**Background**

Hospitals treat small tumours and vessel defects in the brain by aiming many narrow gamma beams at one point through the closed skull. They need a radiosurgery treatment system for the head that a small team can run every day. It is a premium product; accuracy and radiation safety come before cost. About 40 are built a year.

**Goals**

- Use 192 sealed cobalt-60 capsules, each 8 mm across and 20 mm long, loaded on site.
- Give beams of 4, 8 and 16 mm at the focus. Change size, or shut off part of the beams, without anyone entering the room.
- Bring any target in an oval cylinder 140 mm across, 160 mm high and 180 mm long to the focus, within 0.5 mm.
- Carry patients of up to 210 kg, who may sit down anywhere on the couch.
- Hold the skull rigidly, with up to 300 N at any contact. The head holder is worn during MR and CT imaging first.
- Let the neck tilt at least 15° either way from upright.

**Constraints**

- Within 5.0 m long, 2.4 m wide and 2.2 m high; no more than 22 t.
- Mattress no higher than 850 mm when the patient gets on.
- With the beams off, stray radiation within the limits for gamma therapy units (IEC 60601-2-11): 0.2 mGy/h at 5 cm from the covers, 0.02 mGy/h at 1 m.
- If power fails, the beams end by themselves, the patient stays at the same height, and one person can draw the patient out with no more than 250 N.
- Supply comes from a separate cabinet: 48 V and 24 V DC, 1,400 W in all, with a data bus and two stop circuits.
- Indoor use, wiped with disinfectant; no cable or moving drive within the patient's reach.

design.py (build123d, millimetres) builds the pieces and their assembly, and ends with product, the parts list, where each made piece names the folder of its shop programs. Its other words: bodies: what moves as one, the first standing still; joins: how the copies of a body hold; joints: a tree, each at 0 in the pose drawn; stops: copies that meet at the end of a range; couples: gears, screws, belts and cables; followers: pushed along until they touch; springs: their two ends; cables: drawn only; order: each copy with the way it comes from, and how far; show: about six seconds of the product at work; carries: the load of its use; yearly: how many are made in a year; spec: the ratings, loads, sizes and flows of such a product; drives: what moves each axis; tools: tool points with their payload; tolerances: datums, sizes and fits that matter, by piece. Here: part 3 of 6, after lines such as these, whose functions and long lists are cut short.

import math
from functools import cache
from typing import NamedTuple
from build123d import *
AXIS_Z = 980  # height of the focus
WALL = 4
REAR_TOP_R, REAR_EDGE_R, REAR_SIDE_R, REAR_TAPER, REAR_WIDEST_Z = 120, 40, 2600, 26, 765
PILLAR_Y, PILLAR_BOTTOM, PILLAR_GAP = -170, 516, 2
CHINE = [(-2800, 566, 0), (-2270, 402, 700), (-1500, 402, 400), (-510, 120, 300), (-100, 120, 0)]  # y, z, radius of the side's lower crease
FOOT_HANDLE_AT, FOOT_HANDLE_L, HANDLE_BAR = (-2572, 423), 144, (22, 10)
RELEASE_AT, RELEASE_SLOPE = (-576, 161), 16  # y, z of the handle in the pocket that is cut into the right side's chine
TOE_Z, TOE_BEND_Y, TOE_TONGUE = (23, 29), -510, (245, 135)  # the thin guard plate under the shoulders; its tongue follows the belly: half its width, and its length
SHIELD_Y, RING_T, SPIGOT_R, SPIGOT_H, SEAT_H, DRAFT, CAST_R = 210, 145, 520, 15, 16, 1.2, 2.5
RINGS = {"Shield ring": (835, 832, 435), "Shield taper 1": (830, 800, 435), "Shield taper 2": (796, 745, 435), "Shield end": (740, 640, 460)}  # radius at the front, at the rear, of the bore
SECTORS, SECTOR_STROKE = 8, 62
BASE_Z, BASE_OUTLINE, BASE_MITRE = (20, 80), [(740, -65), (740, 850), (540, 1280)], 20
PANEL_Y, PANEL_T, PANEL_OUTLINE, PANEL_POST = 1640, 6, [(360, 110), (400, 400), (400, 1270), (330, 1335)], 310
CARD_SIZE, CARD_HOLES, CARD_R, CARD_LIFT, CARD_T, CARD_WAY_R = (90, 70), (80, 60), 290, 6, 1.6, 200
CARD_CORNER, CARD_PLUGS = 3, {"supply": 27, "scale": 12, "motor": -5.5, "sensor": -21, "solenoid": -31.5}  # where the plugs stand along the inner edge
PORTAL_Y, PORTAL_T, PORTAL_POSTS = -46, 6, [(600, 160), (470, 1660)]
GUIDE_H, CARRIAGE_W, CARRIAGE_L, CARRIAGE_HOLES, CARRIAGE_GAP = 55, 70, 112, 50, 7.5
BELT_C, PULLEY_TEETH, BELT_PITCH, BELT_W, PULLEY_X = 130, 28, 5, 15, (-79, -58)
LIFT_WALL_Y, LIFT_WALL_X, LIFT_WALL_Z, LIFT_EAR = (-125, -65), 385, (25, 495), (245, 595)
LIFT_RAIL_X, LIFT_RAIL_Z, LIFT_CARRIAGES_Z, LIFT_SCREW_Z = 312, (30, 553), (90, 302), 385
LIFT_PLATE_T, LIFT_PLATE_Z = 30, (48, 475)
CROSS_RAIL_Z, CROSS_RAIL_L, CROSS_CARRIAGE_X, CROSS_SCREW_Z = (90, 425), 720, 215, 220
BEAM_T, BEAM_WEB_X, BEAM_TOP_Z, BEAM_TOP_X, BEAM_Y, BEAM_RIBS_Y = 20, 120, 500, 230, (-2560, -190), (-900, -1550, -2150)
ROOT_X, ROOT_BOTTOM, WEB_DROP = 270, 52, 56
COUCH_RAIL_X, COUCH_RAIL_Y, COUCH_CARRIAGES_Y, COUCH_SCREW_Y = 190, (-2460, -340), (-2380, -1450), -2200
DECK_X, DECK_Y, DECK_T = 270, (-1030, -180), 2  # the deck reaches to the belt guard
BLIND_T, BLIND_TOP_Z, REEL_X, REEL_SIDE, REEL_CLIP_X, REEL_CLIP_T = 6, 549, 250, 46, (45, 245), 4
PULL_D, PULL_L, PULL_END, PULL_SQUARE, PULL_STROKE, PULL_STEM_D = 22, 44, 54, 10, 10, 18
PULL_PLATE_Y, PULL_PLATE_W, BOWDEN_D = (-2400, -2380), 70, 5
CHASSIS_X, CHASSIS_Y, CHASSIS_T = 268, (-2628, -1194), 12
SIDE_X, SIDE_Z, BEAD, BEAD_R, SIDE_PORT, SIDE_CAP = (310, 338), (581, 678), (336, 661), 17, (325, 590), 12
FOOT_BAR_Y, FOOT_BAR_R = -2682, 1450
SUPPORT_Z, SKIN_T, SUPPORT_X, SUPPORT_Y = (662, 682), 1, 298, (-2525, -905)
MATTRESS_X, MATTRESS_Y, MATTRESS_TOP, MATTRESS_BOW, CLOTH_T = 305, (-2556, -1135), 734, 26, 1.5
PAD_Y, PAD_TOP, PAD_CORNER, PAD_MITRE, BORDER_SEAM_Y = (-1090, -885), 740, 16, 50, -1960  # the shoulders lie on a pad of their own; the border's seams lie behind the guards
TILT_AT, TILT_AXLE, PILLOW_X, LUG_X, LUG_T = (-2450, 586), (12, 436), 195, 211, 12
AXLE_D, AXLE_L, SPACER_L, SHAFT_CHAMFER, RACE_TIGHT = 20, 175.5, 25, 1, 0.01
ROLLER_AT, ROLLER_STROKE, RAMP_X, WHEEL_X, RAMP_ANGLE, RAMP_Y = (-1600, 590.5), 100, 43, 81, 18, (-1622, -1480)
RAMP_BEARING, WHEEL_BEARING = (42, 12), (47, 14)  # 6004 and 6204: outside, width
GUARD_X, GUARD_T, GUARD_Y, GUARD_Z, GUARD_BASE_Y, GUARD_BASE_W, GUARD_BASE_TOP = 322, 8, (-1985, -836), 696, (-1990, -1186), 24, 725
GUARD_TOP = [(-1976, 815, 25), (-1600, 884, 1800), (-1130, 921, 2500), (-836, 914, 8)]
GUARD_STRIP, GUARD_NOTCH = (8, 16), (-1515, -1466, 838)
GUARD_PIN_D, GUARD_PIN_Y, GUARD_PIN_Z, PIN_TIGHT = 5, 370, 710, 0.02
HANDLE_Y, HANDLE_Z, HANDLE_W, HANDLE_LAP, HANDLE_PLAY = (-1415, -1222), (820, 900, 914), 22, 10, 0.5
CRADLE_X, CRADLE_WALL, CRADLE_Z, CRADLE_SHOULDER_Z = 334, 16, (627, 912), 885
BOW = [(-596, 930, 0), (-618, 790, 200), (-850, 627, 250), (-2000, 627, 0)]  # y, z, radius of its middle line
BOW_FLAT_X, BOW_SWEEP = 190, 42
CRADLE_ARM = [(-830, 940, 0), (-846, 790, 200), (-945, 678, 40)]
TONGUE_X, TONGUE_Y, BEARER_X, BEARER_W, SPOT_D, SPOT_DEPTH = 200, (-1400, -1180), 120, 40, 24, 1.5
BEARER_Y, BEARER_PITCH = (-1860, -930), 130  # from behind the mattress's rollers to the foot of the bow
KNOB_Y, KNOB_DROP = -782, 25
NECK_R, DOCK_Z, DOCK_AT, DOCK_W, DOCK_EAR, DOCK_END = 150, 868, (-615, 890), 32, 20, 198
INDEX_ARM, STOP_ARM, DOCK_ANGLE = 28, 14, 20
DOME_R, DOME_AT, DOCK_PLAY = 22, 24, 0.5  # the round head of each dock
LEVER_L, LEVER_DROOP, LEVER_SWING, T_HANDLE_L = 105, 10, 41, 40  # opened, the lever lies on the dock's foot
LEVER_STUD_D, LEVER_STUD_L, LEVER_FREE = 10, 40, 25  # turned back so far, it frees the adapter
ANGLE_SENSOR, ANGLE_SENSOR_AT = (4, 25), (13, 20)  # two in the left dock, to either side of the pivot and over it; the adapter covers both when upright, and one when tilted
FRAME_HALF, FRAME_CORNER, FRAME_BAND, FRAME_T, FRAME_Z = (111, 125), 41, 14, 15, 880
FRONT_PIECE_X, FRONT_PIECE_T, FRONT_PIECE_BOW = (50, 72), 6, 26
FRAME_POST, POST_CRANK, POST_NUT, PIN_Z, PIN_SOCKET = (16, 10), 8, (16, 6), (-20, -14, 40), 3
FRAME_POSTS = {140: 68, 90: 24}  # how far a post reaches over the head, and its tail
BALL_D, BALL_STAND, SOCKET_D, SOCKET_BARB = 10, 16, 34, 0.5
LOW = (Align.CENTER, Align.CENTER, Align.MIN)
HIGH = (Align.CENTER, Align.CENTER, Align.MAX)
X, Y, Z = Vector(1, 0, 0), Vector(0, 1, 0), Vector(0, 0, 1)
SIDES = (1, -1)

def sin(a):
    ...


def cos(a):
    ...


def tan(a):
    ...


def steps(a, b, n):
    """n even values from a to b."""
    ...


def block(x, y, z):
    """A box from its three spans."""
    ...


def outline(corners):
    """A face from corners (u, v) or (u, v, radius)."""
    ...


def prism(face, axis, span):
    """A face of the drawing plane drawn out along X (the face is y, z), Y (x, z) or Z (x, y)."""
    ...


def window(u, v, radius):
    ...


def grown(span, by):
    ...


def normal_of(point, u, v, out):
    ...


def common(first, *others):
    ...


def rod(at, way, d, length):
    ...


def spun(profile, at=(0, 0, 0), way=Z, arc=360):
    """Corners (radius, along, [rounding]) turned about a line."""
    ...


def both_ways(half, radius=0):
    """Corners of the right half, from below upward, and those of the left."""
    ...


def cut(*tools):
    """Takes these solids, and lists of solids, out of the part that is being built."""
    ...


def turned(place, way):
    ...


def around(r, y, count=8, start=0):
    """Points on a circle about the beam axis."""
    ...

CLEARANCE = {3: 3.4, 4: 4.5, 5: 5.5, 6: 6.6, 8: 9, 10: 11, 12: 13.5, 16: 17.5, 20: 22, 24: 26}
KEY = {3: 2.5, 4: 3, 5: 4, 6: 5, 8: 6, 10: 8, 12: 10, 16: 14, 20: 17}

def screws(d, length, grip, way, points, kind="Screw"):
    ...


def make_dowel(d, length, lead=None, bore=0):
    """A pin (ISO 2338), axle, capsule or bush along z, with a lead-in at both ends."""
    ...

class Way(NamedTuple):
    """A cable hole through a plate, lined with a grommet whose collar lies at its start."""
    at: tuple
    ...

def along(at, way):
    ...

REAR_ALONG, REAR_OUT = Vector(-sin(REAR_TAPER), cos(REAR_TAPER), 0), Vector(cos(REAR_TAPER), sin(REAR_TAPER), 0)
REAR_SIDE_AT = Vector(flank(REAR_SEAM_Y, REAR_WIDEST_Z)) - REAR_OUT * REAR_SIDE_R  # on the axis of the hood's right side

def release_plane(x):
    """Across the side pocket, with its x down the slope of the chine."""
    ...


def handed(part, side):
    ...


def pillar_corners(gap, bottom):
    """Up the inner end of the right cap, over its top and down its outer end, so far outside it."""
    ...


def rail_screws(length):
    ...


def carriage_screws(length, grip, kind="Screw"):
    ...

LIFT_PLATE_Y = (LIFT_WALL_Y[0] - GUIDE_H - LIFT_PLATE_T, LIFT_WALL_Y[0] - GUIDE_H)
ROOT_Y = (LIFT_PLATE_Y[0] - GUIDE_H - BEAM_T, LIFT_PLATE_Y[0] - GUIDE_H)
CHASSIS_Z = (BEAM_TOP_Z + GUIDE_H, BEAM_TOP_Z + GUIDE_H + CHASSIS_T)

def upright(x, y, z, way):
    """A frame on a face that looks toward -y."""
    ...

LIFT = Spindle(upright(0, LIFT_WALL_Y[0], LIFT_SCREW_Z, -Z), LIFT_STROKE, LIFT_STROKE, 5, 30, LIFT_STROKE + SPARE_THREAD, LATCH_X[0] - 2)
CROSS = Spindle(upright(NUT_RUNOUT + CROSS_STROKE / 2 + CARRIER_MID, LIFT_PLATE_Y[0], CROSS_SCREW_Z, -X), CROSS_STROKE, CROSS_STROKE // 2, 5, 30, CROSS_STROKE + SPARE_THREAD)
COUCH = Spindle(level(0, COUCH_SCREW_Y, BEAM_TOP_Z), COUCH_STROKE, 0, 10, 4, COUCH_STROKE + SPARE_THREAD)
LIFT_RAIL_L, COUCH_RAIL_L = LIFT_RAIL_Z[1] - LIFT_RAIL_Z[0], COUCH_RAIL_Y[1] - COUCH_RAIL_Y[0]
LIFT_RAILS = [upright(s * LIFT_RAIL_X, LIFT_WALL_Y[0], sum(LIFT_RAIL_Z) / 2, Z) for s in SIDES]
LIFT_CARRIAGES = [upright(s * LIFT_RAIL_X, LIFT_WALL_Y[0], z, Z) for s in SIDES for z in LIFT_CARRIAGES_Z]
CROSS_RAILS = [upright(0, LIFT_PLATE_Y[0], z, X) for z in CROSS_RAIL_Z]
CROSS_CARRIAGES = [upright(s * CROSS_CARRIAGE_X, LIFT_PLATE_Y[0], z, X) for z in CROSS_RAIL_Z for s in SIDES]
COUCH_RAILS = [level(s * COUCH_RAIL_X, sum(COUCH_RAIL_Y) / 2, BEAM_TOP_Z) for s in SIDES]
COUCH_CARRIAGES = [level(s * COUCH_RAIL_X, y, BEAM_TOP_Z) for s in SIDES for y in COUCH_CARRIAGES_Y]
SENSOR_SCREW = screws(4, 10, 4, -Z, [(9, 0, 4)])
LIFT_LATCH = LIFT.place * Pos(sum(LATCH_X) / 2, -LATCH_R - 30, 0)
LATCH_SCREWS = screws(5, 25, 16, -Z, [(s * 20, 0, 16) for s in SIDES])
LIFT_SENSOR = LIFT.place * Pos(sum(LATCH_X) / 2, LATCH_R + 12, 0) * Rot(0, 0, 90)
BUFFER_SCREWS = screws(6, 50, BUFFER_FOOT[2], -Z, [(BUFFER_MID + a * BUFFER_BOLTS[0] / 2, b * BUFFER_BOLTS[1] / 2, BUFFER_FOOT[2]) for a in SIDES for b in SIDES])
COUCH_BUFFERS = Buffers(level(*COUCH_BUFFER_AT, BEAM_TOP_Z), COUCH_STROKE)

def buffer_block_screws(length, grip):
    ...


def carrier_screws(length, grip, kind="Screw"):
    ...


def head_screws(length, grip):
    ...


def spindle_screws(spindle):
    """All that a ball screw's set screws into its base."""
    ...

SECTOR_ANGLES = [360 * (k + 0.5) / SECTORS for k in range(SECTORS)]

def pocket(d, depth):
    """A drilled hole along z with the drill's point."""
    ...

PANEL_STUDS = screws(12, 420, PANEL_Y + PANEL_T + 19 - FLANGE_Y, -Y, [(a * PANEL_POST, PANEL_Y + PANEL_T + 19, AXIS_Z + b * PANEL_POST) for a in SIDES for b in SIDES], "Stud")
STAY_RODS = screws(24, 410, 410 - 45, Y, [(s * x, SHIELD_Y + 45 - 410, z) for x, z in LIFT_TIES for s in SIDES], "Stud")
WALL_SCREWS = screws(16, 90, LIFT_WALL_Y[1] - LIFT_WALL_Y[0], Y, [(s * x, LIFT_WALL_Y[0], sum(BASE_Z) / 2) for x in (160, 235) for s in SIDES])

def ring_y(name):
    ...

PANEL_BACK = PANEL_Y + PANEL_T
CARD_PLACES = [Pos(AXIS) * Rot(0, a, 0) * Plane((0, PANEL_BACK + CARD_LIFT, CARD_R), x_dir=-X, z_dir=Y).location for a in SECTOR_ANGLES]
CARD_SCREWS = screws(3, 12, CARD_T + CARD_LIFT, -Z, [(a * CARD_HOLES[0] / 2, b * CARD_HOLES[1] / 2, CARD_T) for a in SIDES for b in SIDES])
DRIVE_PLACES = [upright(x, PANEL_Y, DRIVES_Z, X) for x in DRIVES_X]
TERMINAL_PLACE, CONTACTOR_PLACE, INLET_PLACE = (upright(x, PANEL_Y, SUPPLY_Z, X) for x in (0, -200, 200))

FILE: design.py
PANEL_WAYS = [Way(at, Y, 58, PANEL_T) for at in around(CARD_WAY_R, PANEL_Y, SECTORS, SECTOR_ANGLES[0])]
BOX_SIZES = {"Servo drive": (100, 130, 36), "Terminal block": (180, 50, 44), "Stop contactor": (55, 80, 86), "Inlet": (90, 44, 60)}


def box_screws(name):
    return screws(4, 10, 4, -Z, [(0, s * (BOX_SIZES[name][1] / 2 + 7), 4) for s in SIDES])


def make_box(name):
    """A bought electrical unit with two mounting ears."""
    w, h, d = BOX_SIZES[name]
    with BuildPart() as box:
        Box(w, h, d, align=LOW)
        Box(20, h + 28, 4, align=LOW)
        cut(box_screws(name).clear())
    return box.part


def make_servo_card():
    with BuildPart() as card:
        with BuildSketch():
            RectangleRounded(*CARD_SIZE, CARD_CORNER)
            with GridLocations(*CARD_HOLES, 2, 2):
                Circle(1.6, mode=Mode.SUBTRACT)
        extrude(amount=CARD_T)
    return card.part


BOXES = {"Servo drive": DRIVE_PLACES, "Terminal block": [TERMINAL_PLACE], "Stop contactor": [CONTACTOR_PLACE], "Inlet": [INLET_PLACE]}


def make_panel():
    with BuildPart() as panel:
        add(prism(outline(both_ways(PANEL_OUTLINE, 20)), "Y", (PANEL_Y, PANEL_BACK)))
        cut(PANEL_STUDS.clear(), CARD_SCREWS.at(*CARD_PLACES).tapped(PANEL_T), stud_holes("Electronics panel"), *(box_screws(name).at(*places).tapped(PANEL_T) for name, places in BOXES.items()))
        cut([w.hole() for w in PANEL_WAYS], rod((0, PANEL_Y, AXIS_Z), Y, 200, PANEL_T))
    return panel.part


# ---------------------------------------------------------------- Lift, cross slide and beam
LIFT_WAYS = [(BELT_C, 150), (-175, 330), (-80, 440)]  # x, z of the cable holes in the lift wall
CROSS_WAY = (-175, 143)
BEAM_WAY = (-60, 148)
SENSOR_WAY = (37, -140)
BELT_GUARD_SCREWS = screws(5, 12, DECK_T, -Z, [(s * 170, LIFT_WALL_Y[0] + 12, LIFT_WALL_Z[1] + DECK_T) for s in SIDES], "Button screw")
CAP_SCREWS = screws(8, 80, LIFT_WALL_Y[1] - LIFT_WALL_Y[0], -Y, [(x, LIFT_WALL_Y[1], LIFT_EAR[1] - 18) for x in (285, 365)])
CAP_SCREWS_BOTH = CAP_SCREWS._replace(seats=[(Vector(s * p.X, p.Y, p.Z), way) for s in SIDES for p, way in CAP_SCREWS.seats])
DECK_SCREWS = screws(5, 12, DECK_T, -Z, [(s * 70, y, BEAM_TOP_Z + DECK_T) for s in SIDES for y in (DECK_Y[0] + 40, DECK_Y[1] - 170)], "Button screw")
BEAM_UNDER = BEAM_TOP_Z - BEAM_T
BLIND_Y = BEAM_Y[0] - BLIND_T
BLIND_SCREWS = screws(5, 16, BLIND_T, Y, [(s * x, BLIND_Y, BEAM_UNDER + BEAM_T / 2) for x in (60, 170) for s in SIDES], "Button screw")
TOP_WAYS = [(-85, -1480), (70, -2480), (85, -1060), (-75, -2480)]  # cable holes: to the couch, to its motor, to the far switch and the scale, for the Bowden cable
WEB_WAYS = [Way((BEAM_WEB_X + BEAM_T, y, z), -X, 24, BEAM_T) for y, z in ((-510, 230), (-480, RELEASE_AT[1]))]  # for the pull's leads, and for its Bowden cable
WAYS = {"Lift wall": [Way((x, LIFT_WALL_Y[1], z), -Y, 40, LIFT_WALL_Y[1] - LIFT_WALL_Y[0]) for x, z in LIFT_WAYS],
        "Lift plate": [Way((CROSS_WAY[0], LIFT_PLATE_Y[0], CROSS_WAY[1]), Y, 52, LIFT_PLATE_T)],
        "Beam root": [Way((BEAM_WAY[0], ROOT_Y[0], BEAM_WAY[1]), Y, 64, BEAM_T)],
        "Beam top": [Way((*at, BEAM_TOP_Z), -Z, d, BEAM_T) for at, d in zip(TOP_WAYS, (54, 34, 34, 34))]}

# Each red handle draws, by a Bowden cable, the sleeve of a gear coupling 10 mm back, 2 mm clear of the screw's hub: the foot's frees the couch, the side's the cross slide.
# The ball screw then turns free of gear and motor, and about 170 N on the foot bar, or 300 N across, move the patient by hand. The pull stays latched, and its contacts stop the drives.
RELEASES = {"foot": "couch", "side": "cross"}
PULL_PLACES = {"foot": upright(0, PULL_PLATE_Y[0], FOOT_HANDLE_AT[1], X), "side": release_plane(BEAM_WEB_X + BEAM_T).location}
PULL_SCREWS = screws(4, 10, 4, -Z, [(s * 21, 0, 4) for s in SIDES])
HANDLE_SCREW = screws(5, 25, 12, -Z, [(0, 0, PULL_END + 12)])
TOE_SCREWS = [screws(6, length, under - TOE_Z[0], Z, [(s * x, y, TOE_Z[0]) for s in SIDES], "Countersunk screw")  # into the webs, and into the root
              for length, under, x, y in ((50, CHINE[-1][1] - WEB_DROP, BEAM_WEB_X + BEAM_T / 2, -400), (40, ROOT_BOTTOM, CROSS_CARRIAGE_X, sum(ROOT_Y) / 2))]

REEL_TOP_Z = CHASSIS_Z[0] - REEL_CLIP_T - 1.5
REEL_MID_Y = BLIND_Y - REEL_SIDE / 2
REEL_SCREWS = screws(4, 10, 4, Y, [(s * (REEL_X + 10), BLIND_Y - 4, REEL_TOP_Z - REEL_SIDE / 2) for s in SIDES])
REEL_CLIP_PLACES = [Pos(s * sum(REEL_CLIP_X) / 2, REEL_MID_Y, CHASSIS_Z[0]) for s in SIDES]
REEL_CLIP_SCREWS = screws(4, 16, CHASSIS_T, -Z, [(s * 75, 0, CHASSIS_T) for s in SIDES])


def make_lift_wall():  # ground on both faces
    (bottom, top), (ear_x, ear_z) = LIFT_WALL_Z, LIFT_EAR
    with BuildPart() as wall:
        add(prism(outline(both_ways([(LIFT_WALL_X, bottom, 10), (LIFT_WALL_X, ear_z, 6), (ear_x, ear_z, 6), (ear_x, top, 20)])), "Y", LIFT_WALL_Y))
        cut(*(s.tapped() for s in (rail_screws(LIFT_RAIL_L).at(*LIFT_RAILS), *spindle_screws(LIFT), LATCH_SCREWS.at(LIFT_LATCH), SENSOR_SCREW.at(LIFT_SENSOR), BELT_GUARD_SCREWS)))
        cut(WALL_SCREWS.clear(), STAY_RODS.clear(), CAP_SCREWS_BOTH.clear(), [w.hole() for w in WAYS["Lift wall"]])
    return wall.part


def make_belt_guard():
    (x, y), sheet, face = SENSOR_WAY, (LIFT_WALL_Z[1], LIFT_WALL_Z[1] + DECK_T), LIFT_WALL_Y[0]
    wide, narrow = LIFT_RAIL_X - CARRIAGE_W / 2 - 4, LIFT_EAR[0] - 21
    with BuildPart() as guard:
        add(prism(outline(both_ways([(wide, LIFT_PLATE_Y[1] + 1.5), (wide, face - 2), (narrow, face - 2), (narrow, face + 24)], 5)), "Z", sheet))
        cut(BELT_GUARD_SCREWS.clear(), prism(window((x - 4, x + 4), (y - 8, y + 20), 3), "Z", sheet))  # the slot passes a lead, but no finger
    return guard.part


def make_pillar_cap(side=1):  # screwed on from behind; the lift's upper carriage rises into its notch
    near, far = grown((LIFT_RAIL_X, LIFT_RAIL_X), CARRIAGE_W / 2 + 9)
    notch = [(far, PILLAR_BOTTOM, 2), (far, LIFT_RAIL_Z[1] + 2, 9), (near, LIFT_RAIL_Z[1] + 2, 9), (near, PILLAR_BOTTOM, 2)]
    with BuildPart() as cap:
        add(prism(outline(pillar_corners(0, PILLAR_BOTTOM) + notch), "Y", (PILLAR_Y, LIFT_WALL_Y[0])))
        cut(CAP_SCREWS.tapped())
    return handed(cap.part, side)


def make_lift_plate():  # ground on both faces
    with BuildPart() as plate:
        add(prism(window((-LIFT_WALL_X, LIFT_WALL_X), LIFT_PLATE_Z, 15), "Y", LIFT_PLATE_Y))
        cut(*(s.tapped() for s in (rail_screws(CROSS_RAIL_L).at(*CROSS_RAILS), *spindle_screws(CROSS))))
        cut(carriage_screws(40, LIFT_PLATE_T).at(*LIFT_CARRIAGES).clear(), carrier_screws(40, LIFT_PLATE_T).at(LIFT.nut()).clear(), head_screws(35, LIFT_PLATE_T).at(LIFT.head()).clear())
        cut([w.hole() for w in WAYS["Lift plate"]])
    return plate.part


def make_beam_root():  # ground square to the top once the beam is welded
    with BuildPart() as root:
        add(prism(window((-ROOT_X, ROOT_X), (ROOT_BOTTOM, BEAM_UNDER), 10), "Y", ROOT_Y))
        cut(carriage_screws(30, BEAM_T).at(*CROSS_CARRIAGES).clear(), carrier_screws(30, BEAM_T).at(CROSS.nut()).clear(), head_screws(25, BEAM_T).at(CROSS.head()).clear())
        cut([w.hole() for w in WAYS["Beam root"]], TOE_SCREWS[1].tapped())
    return root.part


def chine_z(y):
    (y0, z0, _), (y1, z1, _) = next((a, b) for a, b in zip(CHINE, CHINE[1:]) if y <= b[0])
    return z0 + (z1 - z0) * (y - y0) / (y1 - y0)


def pull_holes(where):
    """In the plate that a cable pull stands on."""
    place = PULL_PLACES[where]
    return [*PULL_SCREWS.at(place).tapped(), rod(place.position, -turned(place, Z), 2 * BOWDEN_D + 1, BEAM_T)]


def make_pull_plate():
    with BuildPart() as plate:
        add(prism(outline(both_ways([(PULL_PLATE_W / 2, FOOT_HANDLE_AT[1] - 18, 5), (PULL_PLATE_W / 2, BEAM_UNDER, 0)])), "Y", PULL_PLATE_Y))
        cut(pull_holes("foot"))
    return plate.part

def make_beam_web():
    under = [(BEAM_Y[0], chine_z(BEAM_Y[0]) - WEB_DROP), *((y, z - WEB_DROP, r) for y, z, r in CHINE[1:-1]), (ROOT_Y[0], CHINE[-1][1] - WEB_DROP)]
    with BuildPart() as web:
        add(prism(outline([*under, (ROOT_Y[0], BEAM_UNDER), (BEAM_Y[0], BEAM_UNDER)]), "X", (0, BEAM_T)))
        cut([rod((0, y, z), X, 12, BEAM_T) for y, z in HOUSING_MOUNTS], [hole.moved(Pos(-BEAM_WEB_X, 0, 0)) for hole in (*(w.hole() for w in WEB_WAYS), *pull_holes("side"), TOE_SCREWS[0].tapped()[0])])
    return web.part


def make_beam_rib():
    with BuildPart() as rib:
        add(prism(outline(both_ways([(BEAM_WEB_X, -125), (BEAM_WEB_X, -20), (BEAM_WEB_X - 20, 0)])), "Y", (0, BEAM_T)))
        cut(prism(window((-85, 85), (-95, -35), 25), "Y", (0, BEAM_T)))
    return rib.part


def make_beam_top():  # milled and ground flat for the rails once the beam is welded
    with BuildPart() as top:
        add(prism(outline(both_ways([(265, BEAM_Y[0], 10), (265, BEAM_Y[0] + 60, 10), (BEAM_TOP_X, BEAM_Y[0] + 100, 30), (BEAM_TOP_X, BEAM_Y[1], 10)])), "Z", (BEAM_UNDER, BEAM_TOP_Z)))
        cut(*(s.tapped(BEAM_T) for s in (rail_screws(COUCH_RAIL_L).at(*COUCH_RAILS), *spindle_screws(COUCH), BUFFER_SCREWS.at(*COUCH_BUFFERS.ends()), DECK_SCREWS)), BLIND_SCREWS.tapped(), stud_holes("Beam top"))
        cut([w.hole() for w in WAYS["Beam top"]])
    return top.part


def make_foot_blind():  # closes the slot under the foot bar, and carries the reel
    corners = [(200, BEAM_UNDER), (200, BEAM_TOP_Z + 2), (DECK_X, BEAM_TOP_Z + 2), (DECK_X, BLIND_TOP_Z)]
    with BuildPart() as blind:
        add(prism(outline(both_ways(corners, 3)), "Y", (BLIND_Y, BEAM_Y[0])))
        cut(BLIND_SCREWS.clear(), REEL_SCREWS.tapped(BLIND_T))
    return blind.part


def make_reel():
    z = (REEL_TOP_Z - REEL_SIDE, REEL_TOP_Z)
    with BuildPart() as reel:
        add([prism(window((BLIND_Y - REEL_SIDE, BLIND_Y), z, 5), "X", (-REEL_X, REEL_X)), block(grown((-REEL_X, REEL_X), 18), (BLIND_Y - 4, BLIND_Y), grown(z, -12))])
        cut(REEL_SCREWS.clear())
    return reel.part


def make_reel_clip():
    with BuildPart() as clip:
        Box(REEL_CLIP_X[1] - REEL_CLIP_X[0], 16, REEL_CLIP_T, align=HIGH)
        cut(REEL_CLIP_SCREWS.tapped(REEL_CLIP_T))
    return clip.part


def make_pull_switch():
    with BuildPart() as switch:
        Box(56, PULL_D + 2, 4, align=LOW)
        Cylinder(PULL_D / 2, PULL_L, align=LOW)
        with Locations((0, 0, 10)):
            Cylinder(8.05, 6 + PULL_STROKE, align=LOW, mode=Mode.SUBTRACT)
            Box(PULL_SQUARE + 0.1, PULL_SQUARE + 0.1, PULL_L, align=LOW, mode=Mode.SUBTRACT)
        cut(PULL_SCREWS.clear(), rod((0, 0, 0), Z, BOWDEN_D + 1, 10))
    return switch.part


def make_pull_rod():
    with BuildPart() as plunger:
        with Locations((0, 0, 10)):
            Cylinder(8, 6, align=LOW)
            Box(PULL_SQUARE, PULL_SQUARE, PULL_END - 10, align=LOW)
        cut(HANDLE_SCREW.tapped())
    return plunger.part


def make_deck():
    with BuildPart() as deck:
        add(prism(window((-DECK_X, DECK_X), DECK_Y, 10), "Z", (BEAM_TOP_Z, BEAM_TOP_Z + DECK_T)))
        cut(DECK_SCREWS.clear(), [block((s * COUCH_RAIL_X - 19, s * COUCH_RAIL_X + 19), (DECK_Y[0], COUCH_RAIL_Y[1] + 3), (0, 600)) for s in SIDES])
    return deck.part


# ---------------------------------------------------------------- Couch
FLOOR_Z = CHASSIS_Z[1]
COUCH_MID_Y = sum(CHASSIS_Y) / 2
COUCH_HALF = (CHASSIS_Y[1] - CHASSIS_Y[0]) / 2
SIDE_PLACES = [Pos(0, COUCH_MID_Y, 0) * Rot(0, 0, 90 - 90 * s) for s in SIDES]
SIDE_SCREWS = screws(6, 20, 10, -Z, [(248, y, FLOOR_Z + 10) for y in steps(40 - COUCH_HALF, COUCH_HALF - 40, 5)])
BAR_SCREWS = screws(6, 20, 6, Y, [(s * x, CHASSIS_Y[0] - 6, z) for s in SIDES for x, z in (BEAD, SIDE_PORT)])
END_SCREWS = screws(6, 20, 6, -Y, [(x, 0, z) for x, z in (BEAD, SIDE_PORT)])
GUARD_BASE_MID = sum(GUARD_BASE_Y) / 2
GUARD_SCREWS = screws(4, 25, 12, -Z, [(0, y, SIDE_Z[1] + 12) for y in (-330, -60, 60, 330)])
GUARD_BASE_PLACES = [Pos(s * GUARD_X, GUARD_BASE_MID, 0) for s in SIDES]
GUARD_PINS = [(GUARD_BASE_W / 2 - 3, s * GUARD_PIN_Y, GUARD_PIN_Z) for s in SIDES]
TONGUE_TOP, WASHER_T = CRADLE_Z[0] + CRADLE_WALL - SPOT_DEPTH, 2  # in the spot faces
BEARER_SCREWS = screws(10, 90, TONGUE_TOP + WASHER_T - FLOOR_Z, -Z, [(s * BEARER_X, y, TONGUE_TOP + WASHER_T) for s in SIDES for y in (TONGUE_Y[0] + 30, CHASSIS_Y[1] - 25)])
BEARER_TAIL_SCREWS = screws(10, 80, CRADLE_Z[0] - FLOOR_Z, -Z, [(s * BEARER_X, BEARER_Y[0] + 30 + BEARER_PITCH * k, CRADLE_Z[0]) for s in SIDES for k in range(4)])
BEARER_NOSE_SCREWS = screws(10, 35, CRADLE_WALL, -Z, [(s * BEARER_X, BEARER_Y[1] - 30 - BEARER_PITCH * k, CRADLE_Z[0] + CRADLE_WALL) for s in SIDES for k in range(2)], "Countersunk screw")
PILLOW_PLACES = [Pos(s * PILLOW_X, TILT_AT[0], FLOOR_Z) for s in SIDES]
PILLOW_SCREWS = screws(6, 16, 6, -Z, [(0, s * 28, 6) for s in SIDES])
ACTUATOR_PLACE = Pos(0, *ROLLER_AT)
ACTUATOR_SCREWS = screws(6, 50, 40, -Z, [(x, -330, FLOOR_Z + 40 - ROLLER_AT[1]) for x in (-10, 54)])
COUCH_WAY = (-85, -1900)
WAYS["Chassis"] = [Way((*COUCH_WAY, FLOOR_Z), -Z, 48, CHASSIS_T)]


def make_chassis():
    with BuildPart() as chassis:
        add(prism(window((-CHASSIS_X, CHASSIS_X), CHASSIS_Y, 3), "Z", CHASSIS_Z))
        cut(carriage_screws(20, CHASSIS_T).at(*COUCH_CARRIAGES).clear(), carrier_screws(25, CHASSIS_T).at(COUCH.nut()).clear(), head_screws(20, CHASSIS_T).at(COUCH.head()).clear())
        cut(*(s.tapped(CHASSIS_T) for s in (SIDE_SCREWS.at(*SIDE_PLACES), BEARER_SCREWS, BEARER_TAIL_SCREWS, PILLOW_SCREWS.at(*PILLOW_PLACES), ACTUATOR_SCREWS.at(ACTUATOR_PLACE))))
        cut([w.hole() for w in WAYS["Chassis"]], REEL_CLIP_SCREWS.at(*REEL_CLIP_PLACES).clear(), buffer_block_screws(25, CHASSIS_T).at(COUCH_BUFFERS.block).clear())
    return chassis.part


def beaded(corners, sides=(1,)):
    """An outline with the side rail's bead on it, blended in underneath."""
    with BuildSketch() as section:
        add(outline(corners))
        with Locations(*((s * BEAD[0], BEAD[1]) for s in sides)):
            Circle(BEAD_R)
        fillet([v for v in section.vertices() if abs(abs(v.X) - SIDE_X[1]) < 0.01 and SIDE_Z[0] + 20 < v.Y < BEAD[1]], 7)
    return section.face()


def side_rail_face():
    (inner, outer), (bottom, top), knee = SIDE_X, SIDE_Z, CHASSIS_X + 2
    corners = [(236, FLOOR_Z, 1), (knee, FLOOR_Z, 1), (knee, bottom, 1), (outer, bottom, 2), (outer, BEAD[1]), (BEAD[0], top), (inner, top, 1), (inner, bottom + 12, 3), (knee - 10, bottom + 12, 3), (knee - 10, FLOOR_Z + 10, 1), (236, FLOOR_Z + 10, 1)]
    return (beaded(corners) - window((inner + 7, outer - 7), (bottom + 20, BEAD[1] - 16), 3)).face()


def make_side_rail():
    with BuildPart() as rail:
        add(prism(side_rail_face(), "Y", (-COUCH_HALF, COUCH_HALF)))
        cut(SIDE_SCREWS.clear(), [rod((x, s * COUCH_HALF, z), -Y * s, 6, 16) for s in SIDES for x, z in (BEAD, SIDE_PORT)])
        cut(*(GUARD_SCREWS.at(place.inverse() * base).tapped() for place, base in zip(SIDE_PLACES, GUARD_BASE_PLACES)))
    return rail.part


def make_rail_cap(side=1):
    (inner, outer), (bottom, top) = SIDE_X, SIDE_Z
    with BuildPart() as cap:
        add(prism(beaded([(inner, bottom, 1), (outer, bottom, 2), (outer, BEAD[1]), (BEAD[0], top), (inner, top, 1)]), "Y", (-6, SIDE_CAP - 6)))
        cut(END_SCREWS.sleeved(6))
    return handed(cap.part, side)


def make_foot_bar():
    (_, outer), (bottom, top) = SIDE_X, SIDE_Z
    centre = (0, FOOT_BAR_Y + FOOT_BAR_R, CHASSIS_Z[0])
    with BuildPart() as bar:
        add(prism(beaded(both_ways([(CHASSIS_X, CHASSIS_Z[0]), (CHASSIS_X, bottom, 7), (outer, bottom), (outer, BEAD[1]), (BEAD[0], top)]), SIDES), "Y", (FOOT_BAR_Y - 1, CHASSIS_Y[0])))
        add(rod(centre, Z, 2 * FOOT_BAR_R, 200), mode=Mode.INTERSECT)
        cut(BAR_SCREWS.sleeved(21))
    return bar.part


# The mattress lift: an actuator pushes a roller axle under two ramps
def make_pillow_block():
    high = TILT_AT[1] - FLOOR_Z
    with BuildPart() as housing:
        Box(16, 71, 6, align=LOW)
        Box(16, 36, high, align=LOW)
        add(rod((-8, 0, high), X, 36, 16))
        cut(spun(race_section(0, 0.03), (0, 0, high), X), PILLOW_SCREWS.clear())
    return housing.part


def race_section(bore, play):
    """The inner ring with its row of balls."""
    r = 10 + play
    return [(bore / 2, -8), (r, -8), (r, -3 - play), (r + 3, -3 - play), (r + 3, 3 + play), (r, 3 + play), (r, 8), (bore / 2, 8)]


def make_pillow_race():
    with BuildPart() as race:
        add(spun(race_section(TILT_AXLE[0], 0), (0, 0, TILT_AT[1] - FLOOR_Z), X))
    return race.part


AXLE_SCREWS = screws(8, 16, 2, -X, [(WHEEL_X + WHEEL_BEARING[1] / 2 + 2, 0, 0)], "Button screw").at(*(ACTUATOR_PLACE * Rot(0, 0, 90 - 90 * s) for s in SIDES))


def make_roller_axle():
    with BuildPart() as axle:
        add(make_dowel(AXLE_D - 0.02, AXLE_L, SHAFT_CHAMFER))
        cut([rod((0, 0, z), way, AXLE_SCREWS.d, AXLE_SCREWS.depth()) for z, way in ((0, Z), (AXLE_L, -Z))])
    return axle.part


def make_actuator_case():
    floor = FLOOR_Z - ROLLER_AT[1]
    with BuildPart() as case:  # gearbox, tube, motor
        add(block((-20, 64), (-350, -310), (floor, floor + 40)))
        add(rod((0, -310, 0), Y, 34, 280))
        add(rod((43, -310, -1), Y, 38, 100))
        cut(rod((0, -200, 0), Y, 26.1, ROLLER_STROKE + 20), rod((0, -200, 0), Y, 20.1, 200), ACTUATOR_SCREWS.clear())
    return case.part


def make_actuator_rod():
    with BuildPart() as ram:
        add([rod((0, -200, 0), Y, 26, 20), rod((0, -200, 0), Y, 20, 190), rod((-12, 0, 0), X, 34, 24)])
        cut(rod((-12, 0, 0), X, AXLE_D, 24))
    return ram.part


RAMP_SCREWS = screws(6, 35, SUPPORT_Z[1] - SUPPORT_Z[0], -Z, [(0, y, SUPPORT_Z[1]) for y in grown(RAMP_Y, -20)], "Button screw")
LUG_SCREWS = screws(6, 35, SUPPORT_Z[1] - SUPPORT_Z[0], -Z, [(0, TILT_AT[0] + s * 28, SUPPORT_Z[1]) for s in SIDES], "Button screw")
RAMP_PLACES, LUG_PLACES = [Pos(s * RAMP_X, 0, 0) for s in SIDES], [Pos(s * LUG_X, 0, 0) for s in SIDES]


def make_ramp():
    under = lambda y: ROLLER_AT[1] + RAMP_BEARING[0] / 2 / cos(RAMP_ANGLE) - (y - ROLLER_AT[0]) * tan(RAMP_ANGLE)
    with BuildPart() as ramp:
        add(prism(outline([*((y, under(y), 2) for y in RAMP_Y), *((y, SUPPORT_Z[0], 2) for y in RAMP_Y[::-1])]), "X", (-LUG_T / 2, LUG_T / 2)))
        cut(RAMP_SCREWS.tapped())
    return ramp.part


def make_lug():
    y, z = TILT_AT
    with BuildPart() as lug:
        add(prism(outline([(y - 14, z - 15, 8), (y + 14, z - 15, 8), (y + 42, SUPPORT_Z[0], 2), (y - 42, SUPPORT_Z[0], 2)]), "X", (-LUG_T / 2, LUG_T / 2)))
        cut(rod((-LUG_T / 2, y, z), X, TILT_AXLE[0] - PIN_TIGHT, LUG_T), LUG_SCREWS.tapped())
    return lug.part


def make_support_layer(thickness):
    """A steel skin or the honeycomb core of the mattress support."""
    with BuildPart() as layer:
        add(prism(outline(both_ways([(SUPPORT_X, SUPPORT_Y[0]), (SUPPORT_X, SUPPORT_Y[1] - PAD_MITRE), (SUPPORT_X - PAD_MITRE, SUPPORT_Y[1])], 20)), "Z", (0, thickness)))
        cut([rod((p.X, p.Y, 0), Z, CLEARANCE[6], thickness) for s in (RAMP_SCREWS.at(*RAMP_PLACES), LUG_SCREWS.at(*LUG_PLACES)) for p, _ in s.seats])
    return layer.part


def mattress_edge(inset):
    """The corners of the mattress's right half, from its foot to its head."""
    (foot, head), x, r = MATTRESS_Y, MATTRESS_X, PAD_CORNER - inset
    bow = math.degrees(math.atan(MATTRESS_BOW / (x - 110)))
    return [(110 - inset * tan(bow / 2), foot + inset, 900 - inset), (x - inset, foot + MATTRESS_BOW + inset / cos(bow) - inset * tan(bow), r), (x - inset, head - inset, r)]


def pad_edge(inset):
    """Its head corners are mitred, to lie in the head support's bowl."""
    (foot, head), x, mitre = grown(PAD_Y, -inset), MATTRESS_X - inset, PAD_MITRE - inset * (1 - tan(22.5))
    return [(u, v, PAD_CORNER - inset) for u, v in ((x, foot), (x, head - mitre), (x - mitre, head))]


def foot_run(inset):
    """A border's way round the foam, from seam to seam."""
    corners = both_ways([*mattress_edge(inset)[:2], (MATTRESS_X - inset, BORDER_SEAM_Y, 0)])
    return corners[3:] + corners[:3]


def head_run(inset):
    return both_ways([(MATTRESS_X - inset, BORDER_SEAM_Y, 0), mattress_edge(inset)[2]])


def pad_run(inset):
    corners = both_ways([*pad_edge(inset), (0.1, PAD_Y[1] - inset, 0)])
    return corners[4:] + corners[:4]


def make_foam(edge, top):
    with BuildPart() as foam:
        add(prism(outline(both_ways(edge(CLOTH_T))), "Z", (SUPPORT_Z[1], top - CLOTH_T)))
        if edge is mattress_edge:
            cut([rod(p, Z, 14, 4) for s in (RAMP_SCREWS.at(*RAMP_PLACES), LUG_SCREWS.at(*LUG_PLACES)) for p, _ in s.seats])
    return foam.part


def make_cloth_top(edge, top):
    with BuildPart() as cloth:
        add(prism(outline(both_ways(edge(0))), "Z", (top - CLOTH_T, top)))
    return cloth.part


def make_border(run, top):
    with BuildPart() as border:
        add(prism(outline(run(0) + run(CLOTH_T)[::-1]), "Z", (SUPPORT_Z[1], top - CLOTH_T)))
    return border.part


# Side guards, each about its own middle plane; a guard stands in its base over two cross pins, and is lifted out by its handle
def guard_base_face():
    w, slot, z = GUARD_BASE_W / 2, GUARD_T / 2 + 0.1, SIDE_Z[1]
    return outline(both_ways([(w, z, 1), (w, z + 20, 2), (w - 3, z + 24, 2), (w - 3, GUARD_BASE_TOP, 1), (slot, GUARD_BASE_TOP), (slot, GUARD_Z), (slot - 0.4, GUARD_Z), (slot - 0.4, z + 12)]))


def make_guard_base():
    half = (GUARD_BASE_Y[1] - GUARD_BASE_Y[0]) / 2
    with BuildPart() as base:
        add(prism(guard_base_face(), "Y", (-half, half)))
        cut(GUARD_SCREWS.clear(), [rod(at, -X, GUARD_PIN_D - PIN_TIGHT, 2 * at[0]) for at in GUARD_PINS])
    return base.part


def make_guard_strip():
    with BuildPart() as strip:
        Box(GUARD_STRIP[0], GUARD_BASE_Y[1] - GUARD_Y[0], GUARD_STRIP[1], align=LOW)
    return strip.part


HANDLE_POST_Z = GUARD_BASE_TOP + GUARD_STRIP[1]


@cache
def guard_face():
    (y0, y1, z), (_, (knee_y, knee_z, knee_r), (toe_y, toe_z, _)) = GUARD_NOTCH, CRADLE_ARM
    with BuildSketch() as pane:
        add(outline([(GUARD_Y[0], GUARD_Z), (toe_y + 9, GUARD_Z), (knee_y - 4, knee_z + 1, knee_r - 4), *GUARD_TOP[::-1]]))
        add(outline([(y0, z, 4), (y1, z, 4), (y1, 930), (y1 - 14, 930), (y1 - 14, 885, 20)]), mode=Mode.SUBTRACT)
        add(window(grown(HANDLE_Y, -HANDLE_LAP), (HANDLE_POST_Z + HANDLE_LAP, 950), 4), mode=Mode.SUBTRACT)
        with Locations(*((GUARD_BASE_MID + y, GUARD_Z) for _, y, _ in GUARD_PINS)):
            SlotCenterToCenter(2 * (GUARD_PIN_Z - GUARD_Z), GUARD_PIN_D + 1, rotation=90, mode=Mode.SUBTRACT)
    return pane.face()


def make_guard():
    with BuildPart() as guard:
        add(prism(guard_face(), "X", (-GUARD_T / 2, GUARD_T / 2)))
    return guard.part


def guard_groove():
    """The groove in handle and post that takes the guard's edges."""
    return [block((-GUARD_T / 2 - 0.1, GUARD_T / 2 + 0.1), y, z) for y, z in (((HANDLE_Y[0], HANDLE_Y[0] + HANDLE_LAP + HANDLE_PLAY), (700, 950)), ((HANDLE_Y[1] - HANDLE_LAP - HANDLE_PLAY, HANDLE_Y[1]), (700, 950)), (HANDLE_Y, (700, HANDLE_POST_Z + HANDLE_LAP + 4)))]


def make_handle_post():
    with BuildPart() as post:
        add(block((1 - HANDLE_W / 2, HANDLE_W / 2 - 1), HANDLE_Y, (HANDLE_POST_Z, HANDLE_Z[0])))
        fillet(post.edges().filter_by(Axis.Z), 2)
        cut(guard_groove())
    return post.part


def make_handle():
    (y0, y1), (z0, z1, z2) = HANDLE_Y, HANDLE_Z
    with BuildPart() as handle:
        add(prism(outline([(y0, z0), (y1, z0), (y1, z2 + 4, 8), (y0, z1 + 3, 8)]), "X", (-HANDLE_W / 2, HANDLE_W / 2)))
        cut(prism(outline([(y0 + 34, z0 + 28, 5), (y1 - 34, z0 + 28, 5), (y1 - 26, z2 - 16, 5), (y0 + 26, z1 - 14, 5)]), "X", (-HANDLE_W, HANDLE_W)))
        fillet([e for f in handle.faces().filter_by(Axis.X) for e in f.edges() if e.center().Z > z0 + 1], 2.5)
        cut(guard_groove())
    return handle.part


# ---------------------------------------------------------------- Head support, dock and head frame
def bow_body(wall, sweep):
    """All that lies inside the bow, flat across the middle (0) or swept back at a side (1, -1)."""
    lean = sweep * tan(BOW_SWEEP)
    normals = [Vector(b[1] - a[1], a[0] - b[0]).normalized() for a, b in zip(BOW, BOW[1:])]
    shifts = [wall * math.sqrt(1 + (lean * n.X) ** 2) for n in normals]
    corners = [Vector(BOW[0][:2]) + normals[0] * shifts[0]]
    for (y, z, _), m, n, a, b in zip(BOW[1:], normals, normals[1:], shifts, shifts[1:]):
        corners.append(Vector(y, z) + Vector(a * n.Y - b * m.Y, b * m.X - a * n.X) / (m.X * n.Y - m.Y * n.X))
    corners.append(Vector(BOW[-1][:2]) + normals[-1] * shifts[-1])
    face = outline([(c.X, c.Y, max(r - wall, 0)) for c, (_, _, r) in zip(corners, BOW)] + [(BOW[-1][0], BOW[0][1] + 10)])
    if not sweep:
        return prism(face, "X", (-400, 400))
    return Solid.extrude(Pos(-400 * sweep, (400 + BOW_FLAT_X) * abs(lean), 0) * (Plane.YZ * face), Vector(800 * sweep, -800 * abs(lean), 0))


@cache
def cradle_hull(wall):
    low, top = CRADLE_Z
    foot_x = CRADLE_X - (top - low) * tan(DRAFT) - wall
    flanks = outline(both_ways([(foot_x, low + wall, 40 - wall), (foot_x + (top + 10 - low - wall) * tan(DRAFT), top + 10, 0)]))
    return common(prism(flanks, "Y", (TONGUE_Y[0] - 30, -500)), *(bow_body(wall, sweep) for sweep in (0, 1, -1)))


def cradle_cuts(stock=0):
    """What the casting's core takes from the bowl: the sides before the arms, the tongue's cheeks, the neck and the top, with stock left on the docks' seats."""
    low, top = CRADLE_Z
    arms = outline([*CRADLE_ARM, (TONGUE_Y[0] - 60, CRADLE_ARM[-1][1]), (TONGUE_Y[0] - 60, CRADLE_ARM[0][1])])
    rim = outline(both_ways([(NECK_R, DOCK_Z - 1), (NECK_R, DOCK_Z + stock), (DOCK_END + 3, DOCK_Z + stock), (DOCK_END + 3, CRADLE_SHOULDER_Z), (285, CRADLE_SHOULDER_Z, 30), (305, top, 10), (360, top), (360, top + 28)]))
    foot = outline(both_ways([(360, TONGUE_Y[0] - 60), (360, TONGUE_Y[1]), (TONGUE_X, TONGUE_Y[1], 20), (TONGUE_X, TONGUE_Y[0], 20)]))
    return [prism(arms, "X", (-360, 360)), prism(rim, "Y", (-900, -560)), rod((0, -800, DOCK_AT[1]), Y, 2 * NECK_R + 1, 240), prism(foot, "Z", (low - 10, top))]


DOCK_PLACES = [Pos(0, *DOCK_AT) * Rot(0, 0, 90 - 90 * s) for s in SIDES]
DOCK_FOOT = DOCK_Z - DOCK_AT[1]
DOCK_SCREWS = screws(6, 20, 10, -Z, [(x, 0, DOCK_FOOT + 10) for x in (NECK_R + DOCK_EAR + 7, DOCK_END - 8)])
KNOB_PLACES = [Plane((s * (CRADLE_X - KNOB_DROP * tan(DRAFT)), KNOB_Y, CRADLE_Z[1] - KNOB_DROP), x_dir=Y, z_dir=(s * cos(DRAFT), 0, -sin(DRAFT))).location for s in SIDES]
KNOB_SCREWS = screws(5, 25, 12, -Z, [(s * 16, 0, 12) for s in SIDES])


@cache
def cradle_blank():
    with BuildPart() as casting:
        add(cradle_hull(0))
        cut(cradle_hull(CRADLE_WALL), cradle_cuts())
    return casting.part


def make_cradle():
    with BuildPart() as cradle:
        add(cradle_blank())
        cut(BEARER_SCREWS.clear(), [rod(p + way * WASHER_T, Z, SPOT_D, 5) for p, way in BEARER_SCREWS.seats], DOCK_SCREWS.at(*DOCK_PLACES).tapped(), KNOB_SCREWS.at(*KNOB_PLACES).tapped(CRADLE_WALL + 2))
        cut(BEARER_NOSE_SCREWS.countersunk())
    return cradle.part


def make_bearer():
    own = Pos(-BEARER_X, 0, 0)
    with BuildPart() as bearer:
        add(block((-BEARER_W / 2, BEARER_W / 2), BEARER_Y, (FLOOR_Z, CRADLE_Z[0])))
        cut(BEARER_SCREWS.at(own).clear(), BEARER_TAIL_SCREWS.at(own).clear(), BEARER_NOSE_SCREWS.at(own).tapped())
    return bearer.part


def make_arm_block():
    with BuildPart() as knob:
        with BuildSketch():
            RectangleRounded(70, 24, 5)
        extrude(amount=24)
        fillet(knob.faces().sort_by(Axis.Z)[-1].edges(), 4)
        cut(KNOB_SCREWS.sleeved(12))
    return knob.part


EAR_TOP = INDEX_ARM + 10
STOP_POCKET = round(4 + 4 * STOP_ARM * sin(DOCK_ANGLE / 2), 2)  # the stop pin meets its wall at either end of the swing


DOCK_PINS = {0: 8, STOP_ARM: 4}  # height over the pivot: diameter
ANGLE_SENSOR_SEATS = [(NECK_R, s * ANGLE_SENSOR_AT[0], ANGLE_SENSOR_AT[1]) for s in SIDES]


def dock_blank():
    with BuildPart() as dock:
        add([block((NECK_R, NECK_R + DOCK_EAR), (-DOME_R, DOME_R), (DOCK_FOOT, DOME_AT)), rod((NECK_R, 0, DOME_AT), X, 2 * DOME_R, DOCK_EAR)])
        add(block((NECK_R, DOCK_END), (-DOME_R, DOME_R), (DOCK_FOOT, DOCK_FOOT + 10)))
        cut(DOCK_SCREWS.clear(), [rod((NECK_R, 0, z), X, d - PIN_TIGHT, DOCK_EAR) for z, d in DOCK_PINS.items()])
    return dock.part


def make_dock():  # the left one, with the index plunger and the sensors
    with BuildPart() as dock:
        add(dock_blank())
        cut(rod((NECK_R, 0, INDEX_ARM), X, 10, DOCK_EAR), [rod(at, X, ANGLE_SENSOR[0] + 0.1, DOCK_EAR) for at in ANGLE_SENSOR_SEATS])
    return dock.part


def make_clamp_dock():  # the right one; the lever's stud swings with the adapter in a slot behind its hub
    with BuildPart() as dock:
        add(dock_blank())
        with BuildSketch(Plane.YZ.offset(NECK_R)):
            with BuildLine(mode=Mode.PRIVATE):
                swing = CenterArc((0, 0), INDEX_ARM, 90 - DOCK_ANGLE, 2 * DOCK_ANGLE)
            SlotArc(swing, CLEARANCE[LEVER_STUD_D])
        extrude(amount=DOCK_EAR, mode=Mode.SUBTRACT)
    return dock.part


def make_latch_body():  # index plunger M10, along z from the dock's inner face
    with BuildPart() as body:
        add(spun([(2.55, 0), (5, 0), (5, DOCK_EAR), (7, DOCK_EAR), (7, DOCK_EAR + 6), (2.55, DOCK_EAR + 6), (2.55, 18), (3.55, 18), (3.55, 8), (2.55, 8)]))
    return body.part


def make_latch_pin():
    with BuildPart() as pin:
        add(spun([(0, -5.5), (2.48, -5.5), (2.48, 8), (3.5, 8), (3.5, 12), (2.48, 12), (2.48, DOCK_EAR + 6), (7, DOCK_EAR + 6), (7, DOCK_EAR + 23, 3), (0, DOCK_EAR + 23)]))
        add(spun([(0, -T_HANDLE_L / 2), (4, -T_HANDLE_L / 2, 2), (4, T_HANDLE_L / 2, 2), (0, T_HANDLE_L / 2)], (0, 0, DOCK_EAR + 15), X))
    return pin.part


def make_clamp_lever():  # along z from the dock's inner face; shut, it squeezes the dock between its hub and the adapter's ear
    hub = (DOCK_EAR + WASHER_T, DOCK_EAR + 18)
    tip, r = hub[0] - LEVER_STUD_L, LEVER_STUD_D / 2
    with BuildPart() as lever:
        add(spun([(0, tip), (r, tip), (r, hub[0]), (12, hub[0]), (12, hub[1], 3), (0, hub[1])]))
        add(prism(outline([(0, -9), (LEVER_L, -7, 6), (LEVER_L, 7, 6), (0, 9)]), "Z", (hub[0] + 4, hub[1] - 4)))
    return lever.part


FRAME_PLACE = Pos(0, DOCK_AT[0] + DOCK_W / 2, FRAME_Z)
CLIP_PLACES = [FRAME_PLACE * Rot(0, a, 0) * Pos(r, 0, 0) for a, r in ((0, FRAME_HALF[0]), (180, FRAME_HALF[0]), (90, FRAME_HALF[1]))]
CLIP_SCREW = screws(4, 25, FRAME_T + 4, -Y, [(6, FRAME_T + 4, 0)])
POST_PLACES = [FRAME_PLACE * Plane((a * (FRAME_HALF[0] - FRAME_CORNER / 2), 0, b * (FRAME_HALF[1] - FRAME_CORNER / 2)), x_dir=Y, z_dir=(a, 0, b)).location for b in SIDES for a in SIDES]
POST_KNOB = screws(6, 30, FRAME_BAND + FRAME_POST[1], -Z, [(FRAME_T / 2, 0, 0)], "Thumb screw")
FRONT_PIECE_SCREWS = screws(5, 12, FRONT_PIECE_T, -Z, [(s * (FRONT_PIECE_X[0] + 10), FRAME_T / 2, FRAME_HALF[1] + FRONT_PIECE_T) for s in SIDES], "Titanium screw")  # worn during MR


def octagon(inset, radius):
    (x, z), c = (h - inset for h in FRAME_HALF), FRAME_CORNER - inset * (2 - math.sqrt(2))
    return both_ways([(x - c, -z), (x, c - z), (x, z - c), (x - c, z)], radius)


def make_adapter():  # about the frame's pivot
    outer, drop = NECK_R - DOCK_PLAY, FRAME_Z - DOCK_AT[1]
    with BuildPart() as adapter:
        with BuildSketch(Plane.XZ):
            Circle(outer)
            add(outline(both_ways([(outer, 0), (outer, EAR_TOP, 4)])))
            add(window((-outer, outer), (EAR_TOP, 200), 0), mode=Mode.SUBTRACT)
            add(outline([(x, z + drop, r) for x, z, r in octagon(8, 10)]), mode=Mode.SUBTRACT)
            add(outline(both_ways([(FRAME_HALF[0] - 8, 8), (outer - 18, 22, 8), (outer - 18, 200)])), mode=Mode.SUBTRACT)
        extrude(amount=DOCK_W / 2, both=True)
        cut([spun(pocket(8.05, 16), (s * outer, 0, 0), -X * s) for s in SIDES], spun(pocket(STOP_POCKET, 6), (outer, 0, STOP_ARM), -X))
        cut([spun(pocket(5.05, 7), (-outer, INDEX_ARM * sin(a), INDEX_ARM * cos(a)), X) for a in (-DOCK_ANGLE, 0, DOCK_ANGLE)])
        cut(rod((outer, 0, INDEX_ARM), -X, LEVER_STUD_D, LEVER_STUD_L))
        cut(CLIP_SCREW.at(*CLIP_PLACES).at(DOCK_PLACES[0].inverse()).tapped())
    return adapter.part


def make_frame_ring():  # open over the face
    with BuildPart() as ring:
        add(prism((outline(octagon(0, 6)) - outline(octagon(FRAME_BAND, 6))).face(), "Y", (0, FRAME_T)))
        cut(block((-FRONT_PIECE_X[0], FRONT_PIECE_X[0]), (0, FRAME_T), (0, 200)), FRONT_PIECE_SCREWS.tapped())
        cut(POST_KNOB._replace(grip=FRAME_BAND).at(*POST_PLACES).at(FRAME_PLACE.inverse()).clear())
    return ring.part


def make_front_piece():  # closes the ring, and is bowed to clear the mouth
    (inner, outer), bow = FRONT_PIECE_X, FRONT_PIECE_BOW
    near = [(outer, 0, 3), (inner - 10, 0, 14), (16, bow, 20)]
    far = [(outer, FRAME_T, 3), (inner - 5, FRAME_T, 8), (21, bow + FRAME_T - 3, 30)]
    with BuildPart() as bar:
        add(prism(outline(both_ways(near[::-1] + far)), "Z", (FRAME_HALF[1], FRAME_HALF[1] + FRONT_PIECE_T)))
        cut(FRONT_PIECE_SCREWS.clear())
    return bar.part


def make_frame_clip():  # a strap clamp: it stands on its heel, so that the screw draws its toe onto the ring
    with BuildPart() as clip:
        add(prism(outline([(0, 1), (9, 1), (9, 0), (12, 0), (12, FRAME_T + 4), (-8, FRAME_T + 4), (-8, FRAME_T), (0, FRAME_T)]), "Z", (-10, 10)))
        cut(CLIP_SCREW.clear())
    return clip.part


def post_slot(length):
    """The post slides along this under its thumb screw."""
    half = CLEARANCE[POST_KNOB.d] / 2
    return window((8 - FRAME_POSTS[length], length - 58), (-half, half), half - 0.01)


def post_pin(length):
    """Where the fixation screw leaves the post's cranked end."""
    return length - 9, 0, -FRAME_BAND - POST_CRANK - FRAME_POST[1]


def make_frame_post(length):
    (w, t), top, tail = FRAME_POST, -FRAME_BAND, -FRAME_POSTS[length]
    back = [(tail, top, 2), (length - 46, top, 12), (length - 22, top - POST_CRANK, 12), (length, top - POST_CRANK, 2)]
    with BuildPart() as post:
        add(prism(outline(back + [(x, z - t, r) for x, z, r in back[::-1]]), "Y", (-w / 2, w / 2)))
        cut(prism(post_slot(length), "Z", (top - t, top)), rod(post_pin(length), Z, 5, t))
    return post.part


def make_post_nut():
    side, t = POST_NUT
    with BuildPart() as nut:
        add(prism(window(grown((FRAME_T / 2, FRAME_T / 2), side / 2), (-side / 2, side / 2), 2), "Z", (-POST_KNOB.grip - t, -POST_KNOB.grip)))
        cut(POST_KNOB.tapped(t))
    return nut.part


def make_thumb_screw():  # run up by hand, and tightened with a key
    with BuildPart() as screw:
        add(spun([(0, -POST_KNOB.length), (POST_KNOB.d / 2, -POST_KNOB.length), (POST_KNOB.d / 2, 0), (5, 0), (5, 3), (7, 3), (7, 9, 1), (0, 9)]))
        with BuildSketch(screw.faces().sort_by(Axis.Z)[-1]):
            RegularPolygon(KEY[POST_KNOB.d] / 2, 6, major_radius=False)
        extrude(amount=-0.55 * POST_KNOB.d, mode=Mode.SUBTRACT)
    return screw.part


def make_fixation_screw():
    with BuildPart() as screw:
        add(spun(list(zip((0, 2.5, 2.5, 0), (*PIN_Z, PIN_Z[-1])))))
        with BuildSketch(Plane.XY.offset(PIN_Z[-1])):
            RegularPolygon(KEY[3] / 2, 6, major_radius=False)
        extrude(amount=-PIN_SOCKET, mode=Mode.SUBTRACT)
        cut(spun(pocket(KEY[3], PIN_SOCKET + 1), (0, 0, PIN_Z[-1]), -Z))
    return screw.part


# ---------------------------------------------------------------- Cover mounts: ball studs on the structure, snap sockets glued into the covers
class Mount(NamedTuple):
    cover: str
    base: str
    skin: Vector  # where the socket's pad lies in the cover
    normal: Vector  # of the cover there, outward
    way: Vector  # of the stud, toward the cover
    root: float  # how far along way the base's face lies

    def tilt(self):
        return round(self.normal.get_angle(self.way))

    def ball(self):
        return self.skin - self.way * BALL_STAND

    def length(self):
        """Of the stud, from the ball's centre: a stock length that enters its base by 12 or more."""
        return 30 * math.ceil((self.ball().dot(self.way) - self.root + 12) / 30)

    def socket(self):
        lean = self.normal - self.way * self.normal.dot(self.way)
        return Plane(self.ball(), x_dir=lean, z_dir=self.way).location if self.tilt() else along(self.ball(), self.way)


def mount(cover, base, face, start, end, tilt, way, root):
    """The mount between two spots of a sculpted face where that face leans by tilt against the stud."""
    start, end = Vector(start), Vector(end)
    for _ in range(24):
        mid = (start + end) / 2
        normal = normal_of(face, mid.X, mid.Y, way)
        start, end = (mid, end) if normal.get_angle(way) < tilt else (start, mid)
    return Mount(cover, base, Vector(face(mid.X, mid.Y)) - normal * WALL, normal, way, root)


def pair(m, cover=None):
    flip = lambda v: Vector(-v.X, v.Y, v.Z)
    return [m, m._replace(cover=cover or m.cover, skin=flip(m.skin), normal=flip(m.normal), way=flip(m.way))]

def hood_side_mount(base, run, tilt):
    """So far along the hood's right side, at the height where it leans by tilt."""
    normal = REAR_OUT * cos(tilt) + Z * sin(tilt)
    return Mount("Hood side right", base, REAR_SIDE_AT + REAR_ALONG * run + normal * (REAR_SIDE_R - WALL - 0.05), normal, REAR_OUT, Vector(*BASE_OUTLINE[-1], 0).dot(REAR_OUT))


def on_ring(m):
    """The same mount with its root on the cone of its shield ring."""
    (front, rear, _), y, at = RINGS[m.base], ring_y(m.base) + SEAT_H, m.skin
    while math.hypot(at.X, at.Z - AXIS_Z) > front + (rear - front) * (at.Y - y) / (RING_T - SEAT_H):
        at -= m.way
    return m._replace(root=at.dot(m.way))


HOOD_TOP_WAY = Vector(0, sin(29), cos(29))
HOUSING_MOUNTS = [(-2100, 432), (-1300, 425), (-620, 290)]
WING_MOUNTS, COLLAR_MOUNTS = [(560, 150), (860, 700), (700, 1170)], [(457, 790), (478, 945)]
FRONT_MID_Y, PORTAL_FACE = SHIELD_Y + RING_T / 2, -PORTAL_Y
FOOT_LEAN = Vector(sin(10), -cos(10), 0)
